Hand-over note: visit to a university pathology teaching lab

The lab keeps thousands of microscope slides in worn boxes. They want a flat, hinged slide box for the bench and shelf that files 100 slides, each in its own numbered place. A written list of what stands where must stay with the box and be replaceable.

- **Slides:** ISO 8037-1, 75 to 76.2 x 25 to 26 x 1 to 1.2 mm. The specimen is in the middle of the glass, dry or under a cover glass, and nothing in the box may rub on it. Slides must land on something soft, because the edges chip.
- **Size shut:** at most 230 x 190 x 40 mm, including anything that sticks out. Empty mass at most 300 g.
- **Carrying:** slides must stay in their places if the shut box is tipped or turned over.
- **Stacking:** six full boxes high, without sliding apart or pressing on the glass.
- **Lid:** it should stay up by itself at about 70 degrees, and also open far enough to lie on the bench. Opening it by hand takes 5 to 20 N, and closing it no more than 20 N.
- **Surroundings:** -20 to 60 °C in stores and vans. The outside is wiped with water, mild detergent or briefly with 70% ethanol. Falling dust should be kept off. No liquid seal is needed, and the box is never sterilised.

Volume is 50,000 boxes a year. Labs buy these by the dozen and compare prices, so this is a cheap product and cost matters a great deal.

The maker is a plastics moulder. Tooling money covers only a few large tools, and assembly is by hand at benches with small presses.

**Design reasoning**

**Fitting a hundred slides**

A 76.2 x 26 x 1.2 mm slide weighs 5.9 g (2.38 cm³ at 2.5 g/cm³), so a full load is about 590 g. With a box of some 225 g that makes 8 N, and the bottom box of six carries 40 N.

Lying flat, about 18 slides fit in one layer between walls inside 230 x 190 mm, so 100 need six trays. The height would allow it, but I would be tooling trays, and the user would unpack five of them to reach the last. Standing on the short end, a slide is 76 mm high, far over the limit. That leaves the long edge. One row of 100 inside 230 mm has a pitch of about 2.25 mm, and a 1.8 mm groove then leaves a 0.45 mm rib. Two rows of 50 work.

I set the pitch at 3.92 mm: a 2.1 mm rib and a 1.82 mm groove at the floor, opening to 2.05 mm at the top with half a degree of draft. Fifty places take 196 mm and the box is 208 mm long. Across it, each row has 77.2 mm between groove bottoms at the floor, so a 76.2 mm slide has 1 mm of play. The ribs stand out about 3.4 mm. A 75 mm slide pushed hard to one end still has about 1 mm in the other groove. The rib tops curve back into the wall from 9 mm up to 16 mm, to lead the glass in.

A 1 mm slide can lean about 5 degrees (0.94 mm of slack over 11 mm of rib). Two neighbours leaning together may touch at their top edges, but stay about 1.5 mm apart at mid-height.

The height adds up from the bench: foot 1, floor 1.8, cushion 1, slide 26, headroom 0.95, list 0.25, lid top 2, which makes 33 mm. I split it at 20 mm, so that a 25 mm slide stands nearly 8 mm above the base's lip for the fingers. Turned over, that slide moves 1.95 mm. Its edge is then still 3.2 mm down in the full-depth groove, so it can't leave its place.

For the cushion I take 1 mm cork. Foam takes a set under glass left for years, and felt sheds fibres. The cork has the place numbers printed on it and fills 69.5 of the 70.3 mm between the rib tips. A 60 mm cork with a number strip behind it would leave some 13 mm of hard floor at one end, and a slide put in that end first could strike it.

**Two shells, one plastic**

At 50,000 a year both shells are injection moulded. Polypropylene would allow a one-piece box with a thin bending hinge, but it shrinks more and less evenly, which is bad for 204 ribs and a long flat rim, and such a hinge won't hold a lid at 70 degrees. Plain polystyrene is too brittle for a snap latch. ABS shrinks about 0.6% and can flex, so I use ABS.

The base has 2.5 mm walls and a 1.8 mm floor. The lid's walls grow from 1.5 mm at the rim to 2.2 mm under a 2 mm top. Making floor and top 3 mm would add about 70 cm³, or 74 g, and use up the whole 300 g.

A lip 1 mm high runs unbroken round the base's rim inside the lid, with 0.3 mm of play, or 0.6 mm at the middle of the front. L-shaped feet under the corners drop into seats 0.7 mm deep in the next lid. They are 1 mm high, which leaves 0.3 mm of air between floor and lid, and they stand above the lid's walls. Stack load therefore goes down the walls and not through the top.

**A lid that stays where it is left**

The lid with its card weighs about 0.9 N, centred 85 mm from the hinge axis: 77 N mm when level and about 19 N mm at 69 degrees. Moulded stubs cost nothing but turn loosely. A separate stay is another part to fit. Two bought coiled spring pins, ISO 8751 2 x 18, do both jobs. In a 2 mm hole the coil winds tighter and presses on the plastic with an estimated 5 MPa. Over 5 mm of lid knuckle that gives 0.25 x 5 x (π x 2 x 5) x 1 mm = 39 N mm a pin, just under 80 for both.

Each pin is gripped over about 11 mm in the base, so it stays there and the lid turns on it. The holes need one side core each. The axis lies at rim height, 3.5 mm behind the wall, and the lid comes to rest on the bench at 182 degrees, where the card inside it can be written on.

The knuckles are 6.5 mm across and would pass the other shell's wall at only 0.25 mm. I notch the walls there, so a slightly warped wall can't rub. Notches right through would let dust in behind the knuckles, so they are only 0.7 mm deep. That makes the gap 0.95 mm and leaves 1.8 mm of the base's wall and 0.8 mm of the lid's.

**The snap in front**

A separate clip means another part and more bench work, so the latch is moulded in. A bar on the lid, held by two legs, hooks 0.8 mm under a catch on the base. I estimate that the two front walls together give 0.122 mm/N, so passing the catch takes 0.8 / 0.122 = 6.6 N sideways. The catch's underside slopes at 40 degrees: 6.6 / tan 40° = 7.9 N to open before friction, and about 13 N with it. The 45-degree lead-in gives 10 to 11 N to shut. Turned over, slides and lid weigh 6.7 N and put half of that, 3.4 N, on the latch.

Two thumb ribs stand side by side, one on each shell, 3.3 mm out. Pushing them apart opens the box. A window above the bar lets steel from the top of the mould form the hook, which saves a slide in the tool.

**On the bench**

The two shells are the only large tools. Cork and list are cut on steel-rule dies. The order is:

1. The printed, adhesive-backed cork goes into the base.
2. The card goes into the lid on two spots of peelable glue, so it can be renewed.
3. The lid's knuckles go between the base's.
4. A pin is pressed in from each end, 3 mm below the face.

**Against the note**

- **Capacity and slide sizes:** met, 100 places for the whole ISO range.
- **Nothing rubs on the specimen:** met for the middle of the glass. Top edges can touch, so a cover glass reaching the edge isn't protected. I must ask the lab whether it has such slides; they would need taller ribs.
- **Soft landing:** met, also for a slide put in one end first. The cork's edge is at most 4.4 mm from the top of the divider, which stands 12.4 mm above the cork. A tilted slide leans on it before its corner has sunk more than 4.4² / (4 x 12.4) = 0.4 mm past the cork's edge, and the floor is 1 mm down. The outer walls are higher and stop it sooner.
- **Numbers, replaceable list:** met.
- **Size:** met, 208 x 172 x 33 mm over knuckles and thumb ribs.
- **Mass:** met, about 225 g.
- **Tipped or turned over:** slides stay in their grooves. The latch's hold is to be tested.
- **Stack of six:** met. 40 N on the corners is about 0.3 MPa. A hand is different: roughly 8 N on the middle of the lid lays the card on 26 mm slides.
- **Lid at 70 degrees:** to be tested. Over the tolerances of pin and hole I expect 20 to 120 N mm against the 19 needed. The low end leaves nothing for the plastic creeping under the pins, so the lid's holes must be held to closer limits than the pin standard's H12. With the tightest pins an empty base lifts at about 100, and the other hand must hold it.
- **Lid on the bench:** met, at 182 degrees.
- **Latch forces:** estimated 13 N and 10 to 11 N, to be tested.
- **-20 to 60 °C:** ABS suits it. Pin friction over that range is to be tested.
- **Wiping:** water is fine. The pins keep the knuckles at 6 to 7 MPa, or about 10 MPa with the tightest pins, so detergent and ethanol there are to be tested. With the box upright and shut, the latch carries no load.
- **Dust:** met. The lip runs all the way round, and the walls are closed behind the four hinge notches.
- **Cost:** not costed. It rests on two large tools and hand assembly. The price of a box must be worked out before the tools are ordered.

The weakest spot is the back stop. With the box off the bench, the lid swings on to 213 degrees and meets the rear wall with a leverage of 165 / 13, about 13 to 1. Some 10 N at its front edge would damage the wall, and with loose pins a falling lid comes near that. Gussets above the lid's knuckles help, but don't settle it, so this stays open. Thicker rear walls or a stay must be drawn and worked out for that load before release. That the wall then survives a lid falling on the loosest pins is to be tested.

design.py (build123d, millimetres) builds the pieces and their assembly, and ends with product, the parts list, where each made piece names the folder of its shop programs. Its other words: bodies: what moves as one, the first standing still; joins: how the copies of a body hold; joints: a tree, each at 0 in the pose drawn; after: joints that move first; holds_by: the pair that keeps a setting, or hand, or load; loose: taken away before the rest moves; lifted: off the floor for this move; flexible: thin and springy; stops: copies that meet at the end of a range; order: each copy with the way it comes from, and how far; show: about six seconds of the product at work; prop: only held or worked on; bends: pressed aside as the other moves; carries: the load of its use; yearly: how many are made in a year; spec: the ratings, loads, sizes and flows of such a product.

FILE: design.py
"""Cork-lined box for 100 microscope slides: two ABS mouldings on pinned hinges, with a snap latch."""
from math import radians, tan

from build123d import *


# Both shells
LENGTH, WIDTH, CORNER = 208, 162, 3
DRAFT, SLOT_DRAFT, END_DRAFT = 1, 0.5, 5
PLAY, LONG_PLAY = 0.2, 0.3  # at small fits, and at those that span the box
EDGE = 0.4  # broken edges, and how far a feature is rooted in its wall
INSIDE_R, INSIDE_CORNER = 0.8, 1.2

# Base
RIM = 20
WALL, FLOOR = 2.5, 1.8
LIP_W, LIP_H, LIP_LEAD = 0.7, 1, 10
FOOT_L, FOOT_W, FOOT_H, FOOT_SLOPE = 17, 1.3, 1, 45
FLOOR_TOP = FOOT_H + FLOOR
DIVIDER_T, DIVIDER_TOP = 2, 16.2
PADS, PAD_L, PAD_H, PAD_PITCH = 7, 21, 0.4, 35.3

# Slide slots for ISO 8037-1 slides: 1.8 to 2.1 wide, 77.2 to 77.4 between bottoms
SLOTS, COMB_L = 50, 196
PITCH = COMB_L / SLOTS
RIB_T, RIB_DEPTH, RIB_KNEE, RIB_TOP, RIB_R = 2.1, 3.5, 9, 16, 0.5
SLIDE, SLIDE_SLOT = (1, 76, 26), 40
SLIDE_X = COMB_L / 2 - (SLIDE_SLOT - 0.5) * PITCH

# Hinges
KNUCKLE_D, KNUCKLE_L = 6.5, 15
HINGE_BACK, HINGE_X = 3.5, 80
HINGE = (0, WIDTH / 2 + HINGE_BACK, RIM)
LID_HINGE_X = HINGE_X - LONG_PLAY
NOTCH_L, LID_NOTCH_L, NOTCH_DEPTH = 16, 17, 3.5
NOTCH_IN = 0.7  # the notches are blind, so that the walls stay closed to dust
DIMPLE_R, DIMPLE_DEPTH, DIMPLE_ANGLE = 7, 0.5, 30
GUSSET_XS, GUSSET_T = (73, 76.5), 1.2
POCKET_X, POCKET_L, POCKET_W = 69, 5.5, 2.5  # cores the lid's knuckles from above
PIN_D, PIN_L, PIN_WALL, PIN_LEAD = 2.15, 18, 0.25, 0.7  # ISO 8751 2 x 18 at its free size
HOLE_D, BLIND_L = 2, 6.2  # ISO 8751 hole, 2 H12
ENTRY_D, ENTRY_L = 2.4, 3  # the base's knuckles are open at the outer end, where the pins go in
PIN_X = HINGE_X + KNUCKLE_L - ENTRY_L
OPEN = 69
FLAT, BACK = 182.4, 212.6  # the lid lies on the bench; with the box lifted it swings on to the base's rear wall

# Lid
LID_H, LID_WALL = 13, 1.5
LID_TOP, LID_TAPER = 2, 4.5  # the walls thicken toward the top, to back the latch and the knuckles
CEILING = LID_H - LID_TOP
SEAT_DEPTH = 0.7
RELIEF_L, RELIEF_DEPTH, RELIEF_H = 52, 0.3, 1.2

# Thumb ribs and latch
THUMB_L, THUMB_OUT, THUMB_T = 36, 3.3, 1.2
CATCH_L, CATCH_OUT, CATCH_NOSE = 23, 1.3, 0.9
LATCH_X = THUMB_L / 2 + LONG_PLAY
LATCH_ROOT, LEG_LEAD = 2.4, 6  # the latch thickens toward the wall, and its legs lead over the rim
TONGUE_OUT, TONGUE_DROP = 2.6, 3.2
WINDOW_L, WINDOW_W = 26, 1.5  # open at the top, for the steel that forms the bead
OVERLAP, LAND, LEAD_IN, HOLD_SLOPE = 0.8, 0.5, 45, 40  # the bead that springs under the catch
BEAD_OUT = CATCH_OUT - OVERLAP
BEAD_DROP = CATCH_NOSE + OVERLAP * tan(radians(HOLD_SLOPE))

# Linings
LINING_L, LINING_R = 200, 0.5
CORK_W, CORK_T = 69.5, 1  # fills the width between the rib tips, with the place numbers printed on it
CARD_L, CARD_W, CARD_T = 200, 154, 0.25  # on two spots of peelable glue, so that it can be renewed
BAY_Y = (WIDTH / 2 - WALL + DIVIDER_T / 2) / 2


def outline(z, inset=0):
    """The box's plan at a height, set in from the rim."""
    with BuildSketch(Plane.XY.offset(z), mode=Mode.PRIVATE) as plan:
        RectangleRounded(LENGTH - 2 * inset, WIDTH - 2 * inset, max(CORNER - inset, INSIDE_CORNER))
    return plan.sketch


def front_section(z):
    """A plane through the latch's middle: x out from the front wall, y up from the height z."""
    return Plane((LATCH_X, -WIDTH / 2, z), x_dir=(0, -1, 0), z_dir=(-1, 0, 0))


def lean(height, angle=DRAFT):
    """How far a slanted face moves sideways over a height."""
    return height * tan(radians(angle))


def both_sides(shape):
    return [shape, shape.mirror(Plane.YZ)]


def drafted_end(shape, x, keep=Keep.BOTTOM):
    """The shape with its end at x drafted both ways from the parting at z = 0."""
    for angle in (-END_DRAFT, END_DRAFT):
        shape = shape.split(Plane.YZ.offset(x).rotated((0, angle, 0)), keep)
    return shape


def rib():
    """One rib of a comb, standing out along +y from a wall at y = 0."""
    with BuildPart() as part:
        with BuildSketch(Plane.YZ):
            with BuildLine():
                back = Polyline((-EDGE, RIB_TOP), (-EDGE, FLOOR_TOP), (RIB_DEPTH + lean(RIB_KNEE - FLOOR_TOP), FLOOR_TOP))
                front = Line(back @ 1, (RIB_DEPTH, RIB_KNEE))
                TangentArc(front @ 1, back @ 0, tangent=front % 1)
            make_face()
        extrude(amount=RIB_T / 2, both=True)
        draft(part.faces().filter_by(Axis.X), Plane.XY.offset(FLOOR_TOP), SLOT_DRAFT)
        flanks = part.edges().filter_by(Axis.X, reverse=True).filter_by(Axis.Y, reverse=True)
        fillet(flanks.filter_by(lambda e: e.center().Y > 0), RIB_R)
    return part.part


def knuckle():
    """A barrel along +x from its square bearing face, with its web to the wall below the axis and a dimple above."""
    r = KNUCKLE_D / 2
    with BuildPart() as part:
        with BuildSketch(Plane.YZ):
            Circle(r)
        extrude(amount=KNUCKLE_L)
        with Locations(Rot(X=-DIMPLE_ANGLE) * Pos(KNUCKLE_L / 2, DIMPLE_DEPTH - r - DIMPLE_R)):
            Sphere(DIMPLE_R, mode=Mode.SUBTRACT)
        Box(KNUCKLE_L, HINGE_BACK + EDGE, r, align=(Align.MIN, Align.MAX, Align.MAX))
    return drafted_end(part.part, KNUCKLE_L)


def gusset():
    """A rib from the web of a lid's knuckle up the rear wall, against the load at the back stop."""
    r = KNUCKLE_D / 2
    with BuildPart() as part:
        with BuildSketch(Plane.YZ):
            Polygon((-HINGE_BACK - EDGE, r), (0, r), (-HINGE_BACK - EDGE, LID_H - LID_TOP / 2), align=None)
        extrude(amount=GUSSET_T / 2, both=True)
        draft(part.faces().filter_by(Axis.X), Plane.XY.offset(r), SLOT_DRAFT)
    return part.part


def notch(start, length):
    """The room for a knuckle in the other shell's rear wall, below a rim at z = 0."""
    with BuildPart() as part:
        with BuildSketch(Plane.XZ) as side:
            with Locations((start + length / 2, LIP_H)):
                Trapezoid(length + 2 * lean(LIP_H, END_DRAFT), NOTCH_DEPTH + LIP_H, 90 - END_DRAFT, rotation=180, align=(Align.CENTER, Align.MIN))
            fillet(side.vertices().group_by(Axis.Y)[0], INSIDE_R)
        extrude(amount=2 * HINGE_BACK)
    return part.part.split(Plane.XZ.offset(HINGE_BACK + NOTCH_IN).rotated((DRAFT, 0, 0)), Keep.BOTTOM)


def pin_hole():
    """The right hinge's hole: through the base's knuckle, whose longer grip holds the pin, and blind in the lid's, which turns on it."""
    with BuildPart() as part:
        for diameter, end in ((HOLE_D, LID_HINGE_X - BLIND_L), (ENTRY_D, LENGTH / 2)):
            with BuildSketch(Plane.YZ.offset(PIN_X)):
                Circle(diameter / 2)
            extrude(amount=end - PIN_X)
    return part.part


def make_base():
    foot_inset = lean(RIM - FOOT_H) + FOOT_W
    with BuildPart() as base:
        extrude(outline(RIM), -RIM, taper=DRAFT)
        # L-shaped feet at the corners
        extrude(outline(0, foot_inset), FOOT_H, taper=DRAFT, mode=Mode.SUBTRACT)
        for plane, side in ((Plane.XZ, LENGTH), (Plane.YZ, WIDTH)):
            with BuildSketch(plane):
                Trapezoid(side - 2 * (FOOT_L - FOOT_H), FOOT_H, FOOT_SLOPE, align=(Align.CENTER, Align.MIN))
            extrude(amount=LENGTH, both=True, mode=Mode.SUBTRACT)
        # Dust lip
        extrude(outline(RIM, WALL - LIP_W), LIP_H, taper=LIP_LEAD)
        extrude(outline(RIM + LIP_H, WALL), FLOOR_TOP - RIM - LIP_H, taper=SLOT_DRAFT, mode=Mode.SUBTRACT)
        # Divider with its pads
        with BuildSketch(Plane.YZ):
            with Locations((0, FLOOR_TOP)):
                height = DIVIDER_TOP - FLOOR_TOP
                Trapezoid(DIVIDER_T + 2 * lean(height, SLOT_DRAFT), height, 90 - SLOT_DRAFT, align=(Align.CENTER, Align.MIN))
        extrude(amount=(LENGTH - WALL) / 2, both=True)
        fillet(base.edges().filter_by_position(Axis.Z, FLOOR_TOP - PLAY, FLOOR_TOP + PLAY), INSIDE_R)
        with BuildSketch(Plane.XY.offset(DIVIDER_TOP)):
            with GridLocations(PAD_PITCH, 0, PADS, 1):
                Rectangle(PAD_L, DIVIDER_T)
            Rectangle(LENGTH - WALL, DIVIDER_T, mode=Mode.INTERSECT)
        extrude(amount=PAD_H)
        # Hinge knuckles, their pin holes, and notches for the lid's knuckles
        with Locations(HINGE):
            add(both_sides(notch(HINGE_X - NOTCH_L, NOTCH_L)), mode=Mode.SUBTRACT)
            add(both_sides(Pos(X=HINGE_X) * knuckle()))
            add(both_sides(pin_hole()), mode=Mode.SUBTRACT)
        # Thumb rib and catch
        with BuildSketch(Plane.XY.offset(RIM)) as thumb:
            with Locations((-LATCH_X, EDGE - WIDTH / 2)):
                Rectangle(THUMB_L, THUMB_OUT + EDGE, align=(Align.CENTER, Align.MAX))
            fillet(thumb.vertices().group_by(Axis.Y)[0], INSIDE_R)
        extrude(amount=-THUMB_T, taper=DRAFT)
        with BuildSketch(front_section(RIM)):
            Polygon((-EDGE, 0), (-EDGE, -CATCH_NOSE - lean(CATCH_OUT + EDGE, HOLD_SLOPE)), (CATCH_OUT, -CATCH_NOSE),
                    (CATCH_OUT, LAND - CATCH_NOSE), (CATCH_OUT - lean(CATCH_NOSE - LAND, LEAD_IN), 0), align=None)
        extrude(amount=CATCH_L / 2, both=True)
        # Four combs
        with PolarLocations(0, 2):
            with Locations((0, WALL - WIDTH / 2), (0, DIVIDER_T / 2)):
                with GridLocations(PITCH, 0, SLOTS + 1, 1):
                    add(rib())
    return base.part


def make_lid():
    with BuildPart() as lid:
        extrude(outline(0), LID_H, taper=DRAFT)
        fillet(lid.edges().group_by(Axis.Z)[-1], EDGE)
        extrude(outline(0, LID_WALL), CEILING, taper=LID_TAPER, mode=Mode.SUBTRACT)
        fillet(lid.edges(Select.LAST).group_by(Axis.Z)[-1], INSIDE_R)
        # Seats for the feet of the next box
        with BuildSketch(Plane.XY.offset(LID_H)):
            with GridLocations(LENGTH, WIDTH, 2, 2):
                Rectangle(2 * (FOOT_L + LONG_PLAY), 2 * (FOOT_L + LONG_PLAY))
            add(outline(0, lean(RIM - FOOT_H) + FOOT_W + LONG_PLAY), mode=Mode.SUBTRACT)
        extrude(amount=-SEAT_DEPTH, taper=DRAFT, mode=Mode.SUBTRACT)
        # A rebate in the front rim clears the lip while the latch springs
        with BuildSketch():
            with Locations((0, LID_WALL - RELIEF_DEPTH - WIDTH / 2)):
                Rectangle(RELIEF_L, WALL, align=(Align.CENTER, Align.MIN))
        extrude(amount=RELIEF_H, taper=DRAFT, mode=Mode.SUBTRACT)
        # Hinge knuckles, their pin holes, gussets and pockets, and notches for the base's knuckles
        with Locations((0, HINGE[1])):
            add(both_sides(notch(LID_HINGE_X, LID_NOTCH_L)), rotation=(0, 180, 0), mode=Mode.SUBTRACT)
            add(both_sides(Pos(X=LID_HINGE_X) * Rot(Y=180) * knuckle()))
            add(both_sides(pin_hole()), mode=Mode.SUBTRACT)
            for x in GUSSET_XS:
                add(both_sides(Pos(X=x) * gusset()))
        with BuildSketch(Plane((0, HINGE[1], KNUCKLE_D / 2))):
            with GridLocations(2 * POCKET_X, 0, 2, 1):
                SlotOverall(POCKET_L, POCKET_W)
        extrude(amount=-KNUCKLE_D / 2, taper=DRAFT, mode=Mode.SUBTRACT)
        # Latch: a thumb rib over a tongue, with a window above its bead
        with BuildSketch(front_section(0)) as latch:
            with BuildLine():
                back = Polyline((THUMB_OUT, 0), (THUMB_OUT, THUMB_T), (-EDGE, LATCH_ROOT), (-EDGE, 0), (PLAY, 0),
                                (PLAY + lean(TONGUE_DROP, LEG_LEAD), -TONGUE_DROP), (TONGUE_OUT, -TONGUE_DROP), (TONGUE_OUT, -BEAD_DROP))
                TangentArc(back @ 1, back @ 0, tangent=(0, 1))
            make_face()
            fillet(latch.vertices().filter_by(lambda v: v.X > WINDOW_W and abs(v.Y + BEAD_DROP) > EDGE), EDGE)
        tongue = extrude(amount=THUMB_L / 2, both=True, mode=Mode.PRIVATE)
        add(drafted_end(drafted_end(tongue, LATCH_X + THUMB_L / 2), LATCH_X - THUMB_L / 2, Keep.TOP))
        bead_top = lean(WINDOW_W - BEAD_OUT, HOLD_SLOPE) - BEAD_DROP
        with BuildSketch(front_section(0)):
            Polygon((0, 0), (0, -TONGUE_DROP), (BEAD_OUT + lean(TONGUE_DROP - BEAD_DROP - LAND, LEAD_IN), -TONGUE_DROP),
                    (BEAD_OUT, -BEAD_DROP - LAND), (BEAD_OUT, -BEAD_DROP), (WINDOW_W, bead_top), (WINDOW_W, 0), align=None)
        extrude(amount=WINDOW_L / 2, both=True, mode=Mode.SUBTRACT)
        with BuildSketch(Plane((LATCH_X, -(WIDTH + WINDOW_W) / 2, LATCH_ROOT))):
            Rectangle(WINDOW_L + 2 * lean(LATCH_ROOT), WINDOW_W + 2 * lean(LATCH_ROOT))
        extrude(amount=-LATCH_ROOT, taper=DRAFT, mode=Mode.SUBTRACT)
    return lid.part


def sheet(length, width, thickness):
    with BuildPart() as part:
        with BuildSketch():
            RectangleRounded(length, width, LINING_R)
        extrude(amount=thickness)
    return part.part


def make_cork_liner():
    return sheet(LINING_L, CORK_W, CORK_T)


def make_index_card():
    return sheet(CARD_L, CARD_W, CARD_T)


def make_hinge_pin():
    with BuildPart() as pin:
        Cylinder(PIN_D / 2, PIN_L, align=(Align.CENTER, Align.CENTER, Align.MIN))
        chamfer(pin.edges().filter_by(GeomType.CIRCLE), PIN_LEAD, PIN_WALL / 2)
        Hole(PIN_D / 2 - PIN_WALL)
    return pin.part


def make_slide():
    with BuildPart() as slide:
        Box(*SLIDE, align=(Align.CENTER, Align.CENTER, Align.MIN))
    return slide.part


LID_PLACE = Pos(HINGE) * Rot(X=-OPEN) * Pos(Y=-HINGE[1])

if __name__ == "__main__":
    liner, pin = make_cork_liner(), make_hinge_pin()
    assembly = Compound(children=[
        Location() * make_base(),  # Base-1
        *[Pos(0, y, FLOOR_TOP) * liner for y in (BAY_Y, -BAY_Y)],  # Cork liner
        LID_PLACE * make_lid(),  # Lid-1
        LID_PLACE * Pos(Z=CEILING - CARD_T) * make_index_card(),  # Index card-1
        *[Pos(HINGE) * Rot(Y=angle) * Pos(Z=-PIN_X) * pin for angle in (90, -90)],  # Hinge pin
        Pos(SLIDE_X, -BAY_Y, FLOOR_TOP + CORK_T) * make_slide(),  # Slide-1
    ])

SHUT, WIDE, LIFT = -OPEN, FLAT - OPEN, 25
lid_axes = Plane(LID_PLACE)
thumb_at = lid_axes.from_local_coords((LATCH_X, -WIDTH / 2 - THUMB_OUT, THUMB_T / 2))
on_lid = {"joint": "lid", "grip": "Lid-1", "at": thumb_at, "hold": "Base-1", "source": "worked",
          "by": [["Lid-1", "Base-1"], ["Lid-1", "Hinge pin-1"], ["Lid-1", "Hinge pin-2"]]}
slide_at = [SLIDE_X, -BAY_Y, SLIDE[2]]
on_slide = {"joint": "slide", "grip": "Slide-1", "at": slide_at, "hold": "Base-1", "by": [["Slide-1", "Base-1"]], "source": "worked"}

product = {
    "name": "100-place cork-lined slide box",
    "yearly": 50000,
    "pieces": {
        "Base": {"folder": "base", "material": "ABS", "finish": "#25255a plastic"},
        "Lid": {"folder": "lid", "material": "ABS", "finish": "#25255a plastic"},
        "Cork liner": {"folder": "cork_liner", "material": "cork", "finish": "#c08a52 cork"},
        "Index card": {"folder": "index_card", "material": "card", "finish": "white card"},
        "Hinge pin": {"bought": "coiled spring pin ISO 8751 2 x 18, light duty", "material": "stainless spring steel 301",
                      "finish": "stainless steel", "grams": 0.2, "flexible": True},
        "Slide": {"bought": "microscope slide 76 x 26 x 1, ISO 8037-1", "material": "glass", "finish": "clear", "grams": 5, "prop": True},
    },
    "bodies": {"base": ["Base-1"], "lid": ["Lid-1", "Index card-1"], "slide": ["Slide-1"]},
    "joins": [*[[f"Cork liner-{n}", "Base-1", "glue"] for n in (1, 2)],
              ["Index card-1", "Lid-1", "glue"], ["Hinge pin-1", "Base-1", "press"], ["Hinge pin-2", "Base-1", "press"]],
    # The lid shuts only over seated slides, where its latch holds it; the box is lifted only for the swing past FLAT.
    "joints": [{"name": "lid", "type": "hinge", "on": "base", "moves": "lid", "at": HINGE, "axis": [-1, 0, 0],
                "range": [SHUT, BACK - OPEN], "lifted": True, "after": {"slide": 0}, "holds_by": ["Hinge pin-1", "Lid-1"]},
               {"name": "slide", "type": "slide", "on": "base", "moves": "slide", "at": slide_at, "axis": [0, 0, 1],
                "range": [0, LIFT], "loose": True}],
    "stops": [{"joint": "lid", "at": end, "between": ["Lid-1", "Base-1"]} for end in (SHUT, BACK - OPEN)],
    "bends": [["Lid-1", "Base-1"]],  # the latch: the lid's front wall springs out as its bead rides over the catch
    "order": [
        {"put": ["Base-1"]},
        {"put": ["Cork liner-1", "Cork liner-2"], "from": [0, 0, 1], "travel": 30},
        {"group": "lid", "steps": [{"put": ["Lid-1"]}, {"put": ["Index card-1"], "from": -lid_axes.z_dir, "travel": 30}]},
        {"put": ["@lid"], "from": -lid_axes.y_dir, "travel": 30},
        {"put": ["Hinge pin-1"], "from": [-1, 0, 0], "travel": 35},
        {"put": ["Hinge pin-2"], "from": [1, 0, 0], "travel": 35},
        {"put": ["Slide-1"], "from": [0, 0, 1], "travel": 30},
    ],
    "show": [{"move": {"lid": WIDE}, "seconds": 1.2}, {"move": {"slide": LIFT}, "seconds": 0.8}, {"move": {"slide": 0}, "seconds": 0.8},
             {"move": {"lid": SHUT}, "seconds": 2}, {"move": {"lid": 0}, "seconds": 1.2}],
    "carries": [{"on": ["Cork liner-1", "Cork liner-2"], "newtons": 6}],  # 100 slides
    "spec": {
        "size": [LENGTH, None, None], "grams": 225, "range_c": [-20, 60], "meets": ["water", "ethanol"], "wetted": [],
        "mates": [["Base-1", "slide slot"]],
        "acts": [
            {"act": "lid latch open", **on_lid, "from": SHUT, "to": WIDE,
             "curve": [[SHUT, 0.9], [SHUT + 0.2, 13], [SHUT + 0.4, 3], [SHUT + 0.6, -3], [SHUT + 1, 0.9], [0, 0.6], [WIDE, 0]]},
            {"act": "put slide in slot", **on_slide, "from": LIFT, "to": 0, "curve": [[LIFT, -0.05], [0, -0.05]]},
            {"act": "take slide out", **on_slide, "from": 0, "to": LIFT, "curve": [[0, 0.05], [LIFT, 0.05]]},
            {"act": "lid latch close", **on_lid, "from": WIDE, "to": SHUT,
             "curve": [[WIDE, 0.9], [0, 0.3], [SHUT + 1, 0], [SHUT + 0.6, 10], [SHUT + 0.4, 2], [SHUT + 0.2, -4], [SHUT, 5]]},
            {"act": "lift and stack", "grip": "Base-1", "at": [LENGTH / 2, 0, RIM / 2], "curve": [[0, 2], [50, 2]], "source": "worked"},
        ],
    },
}
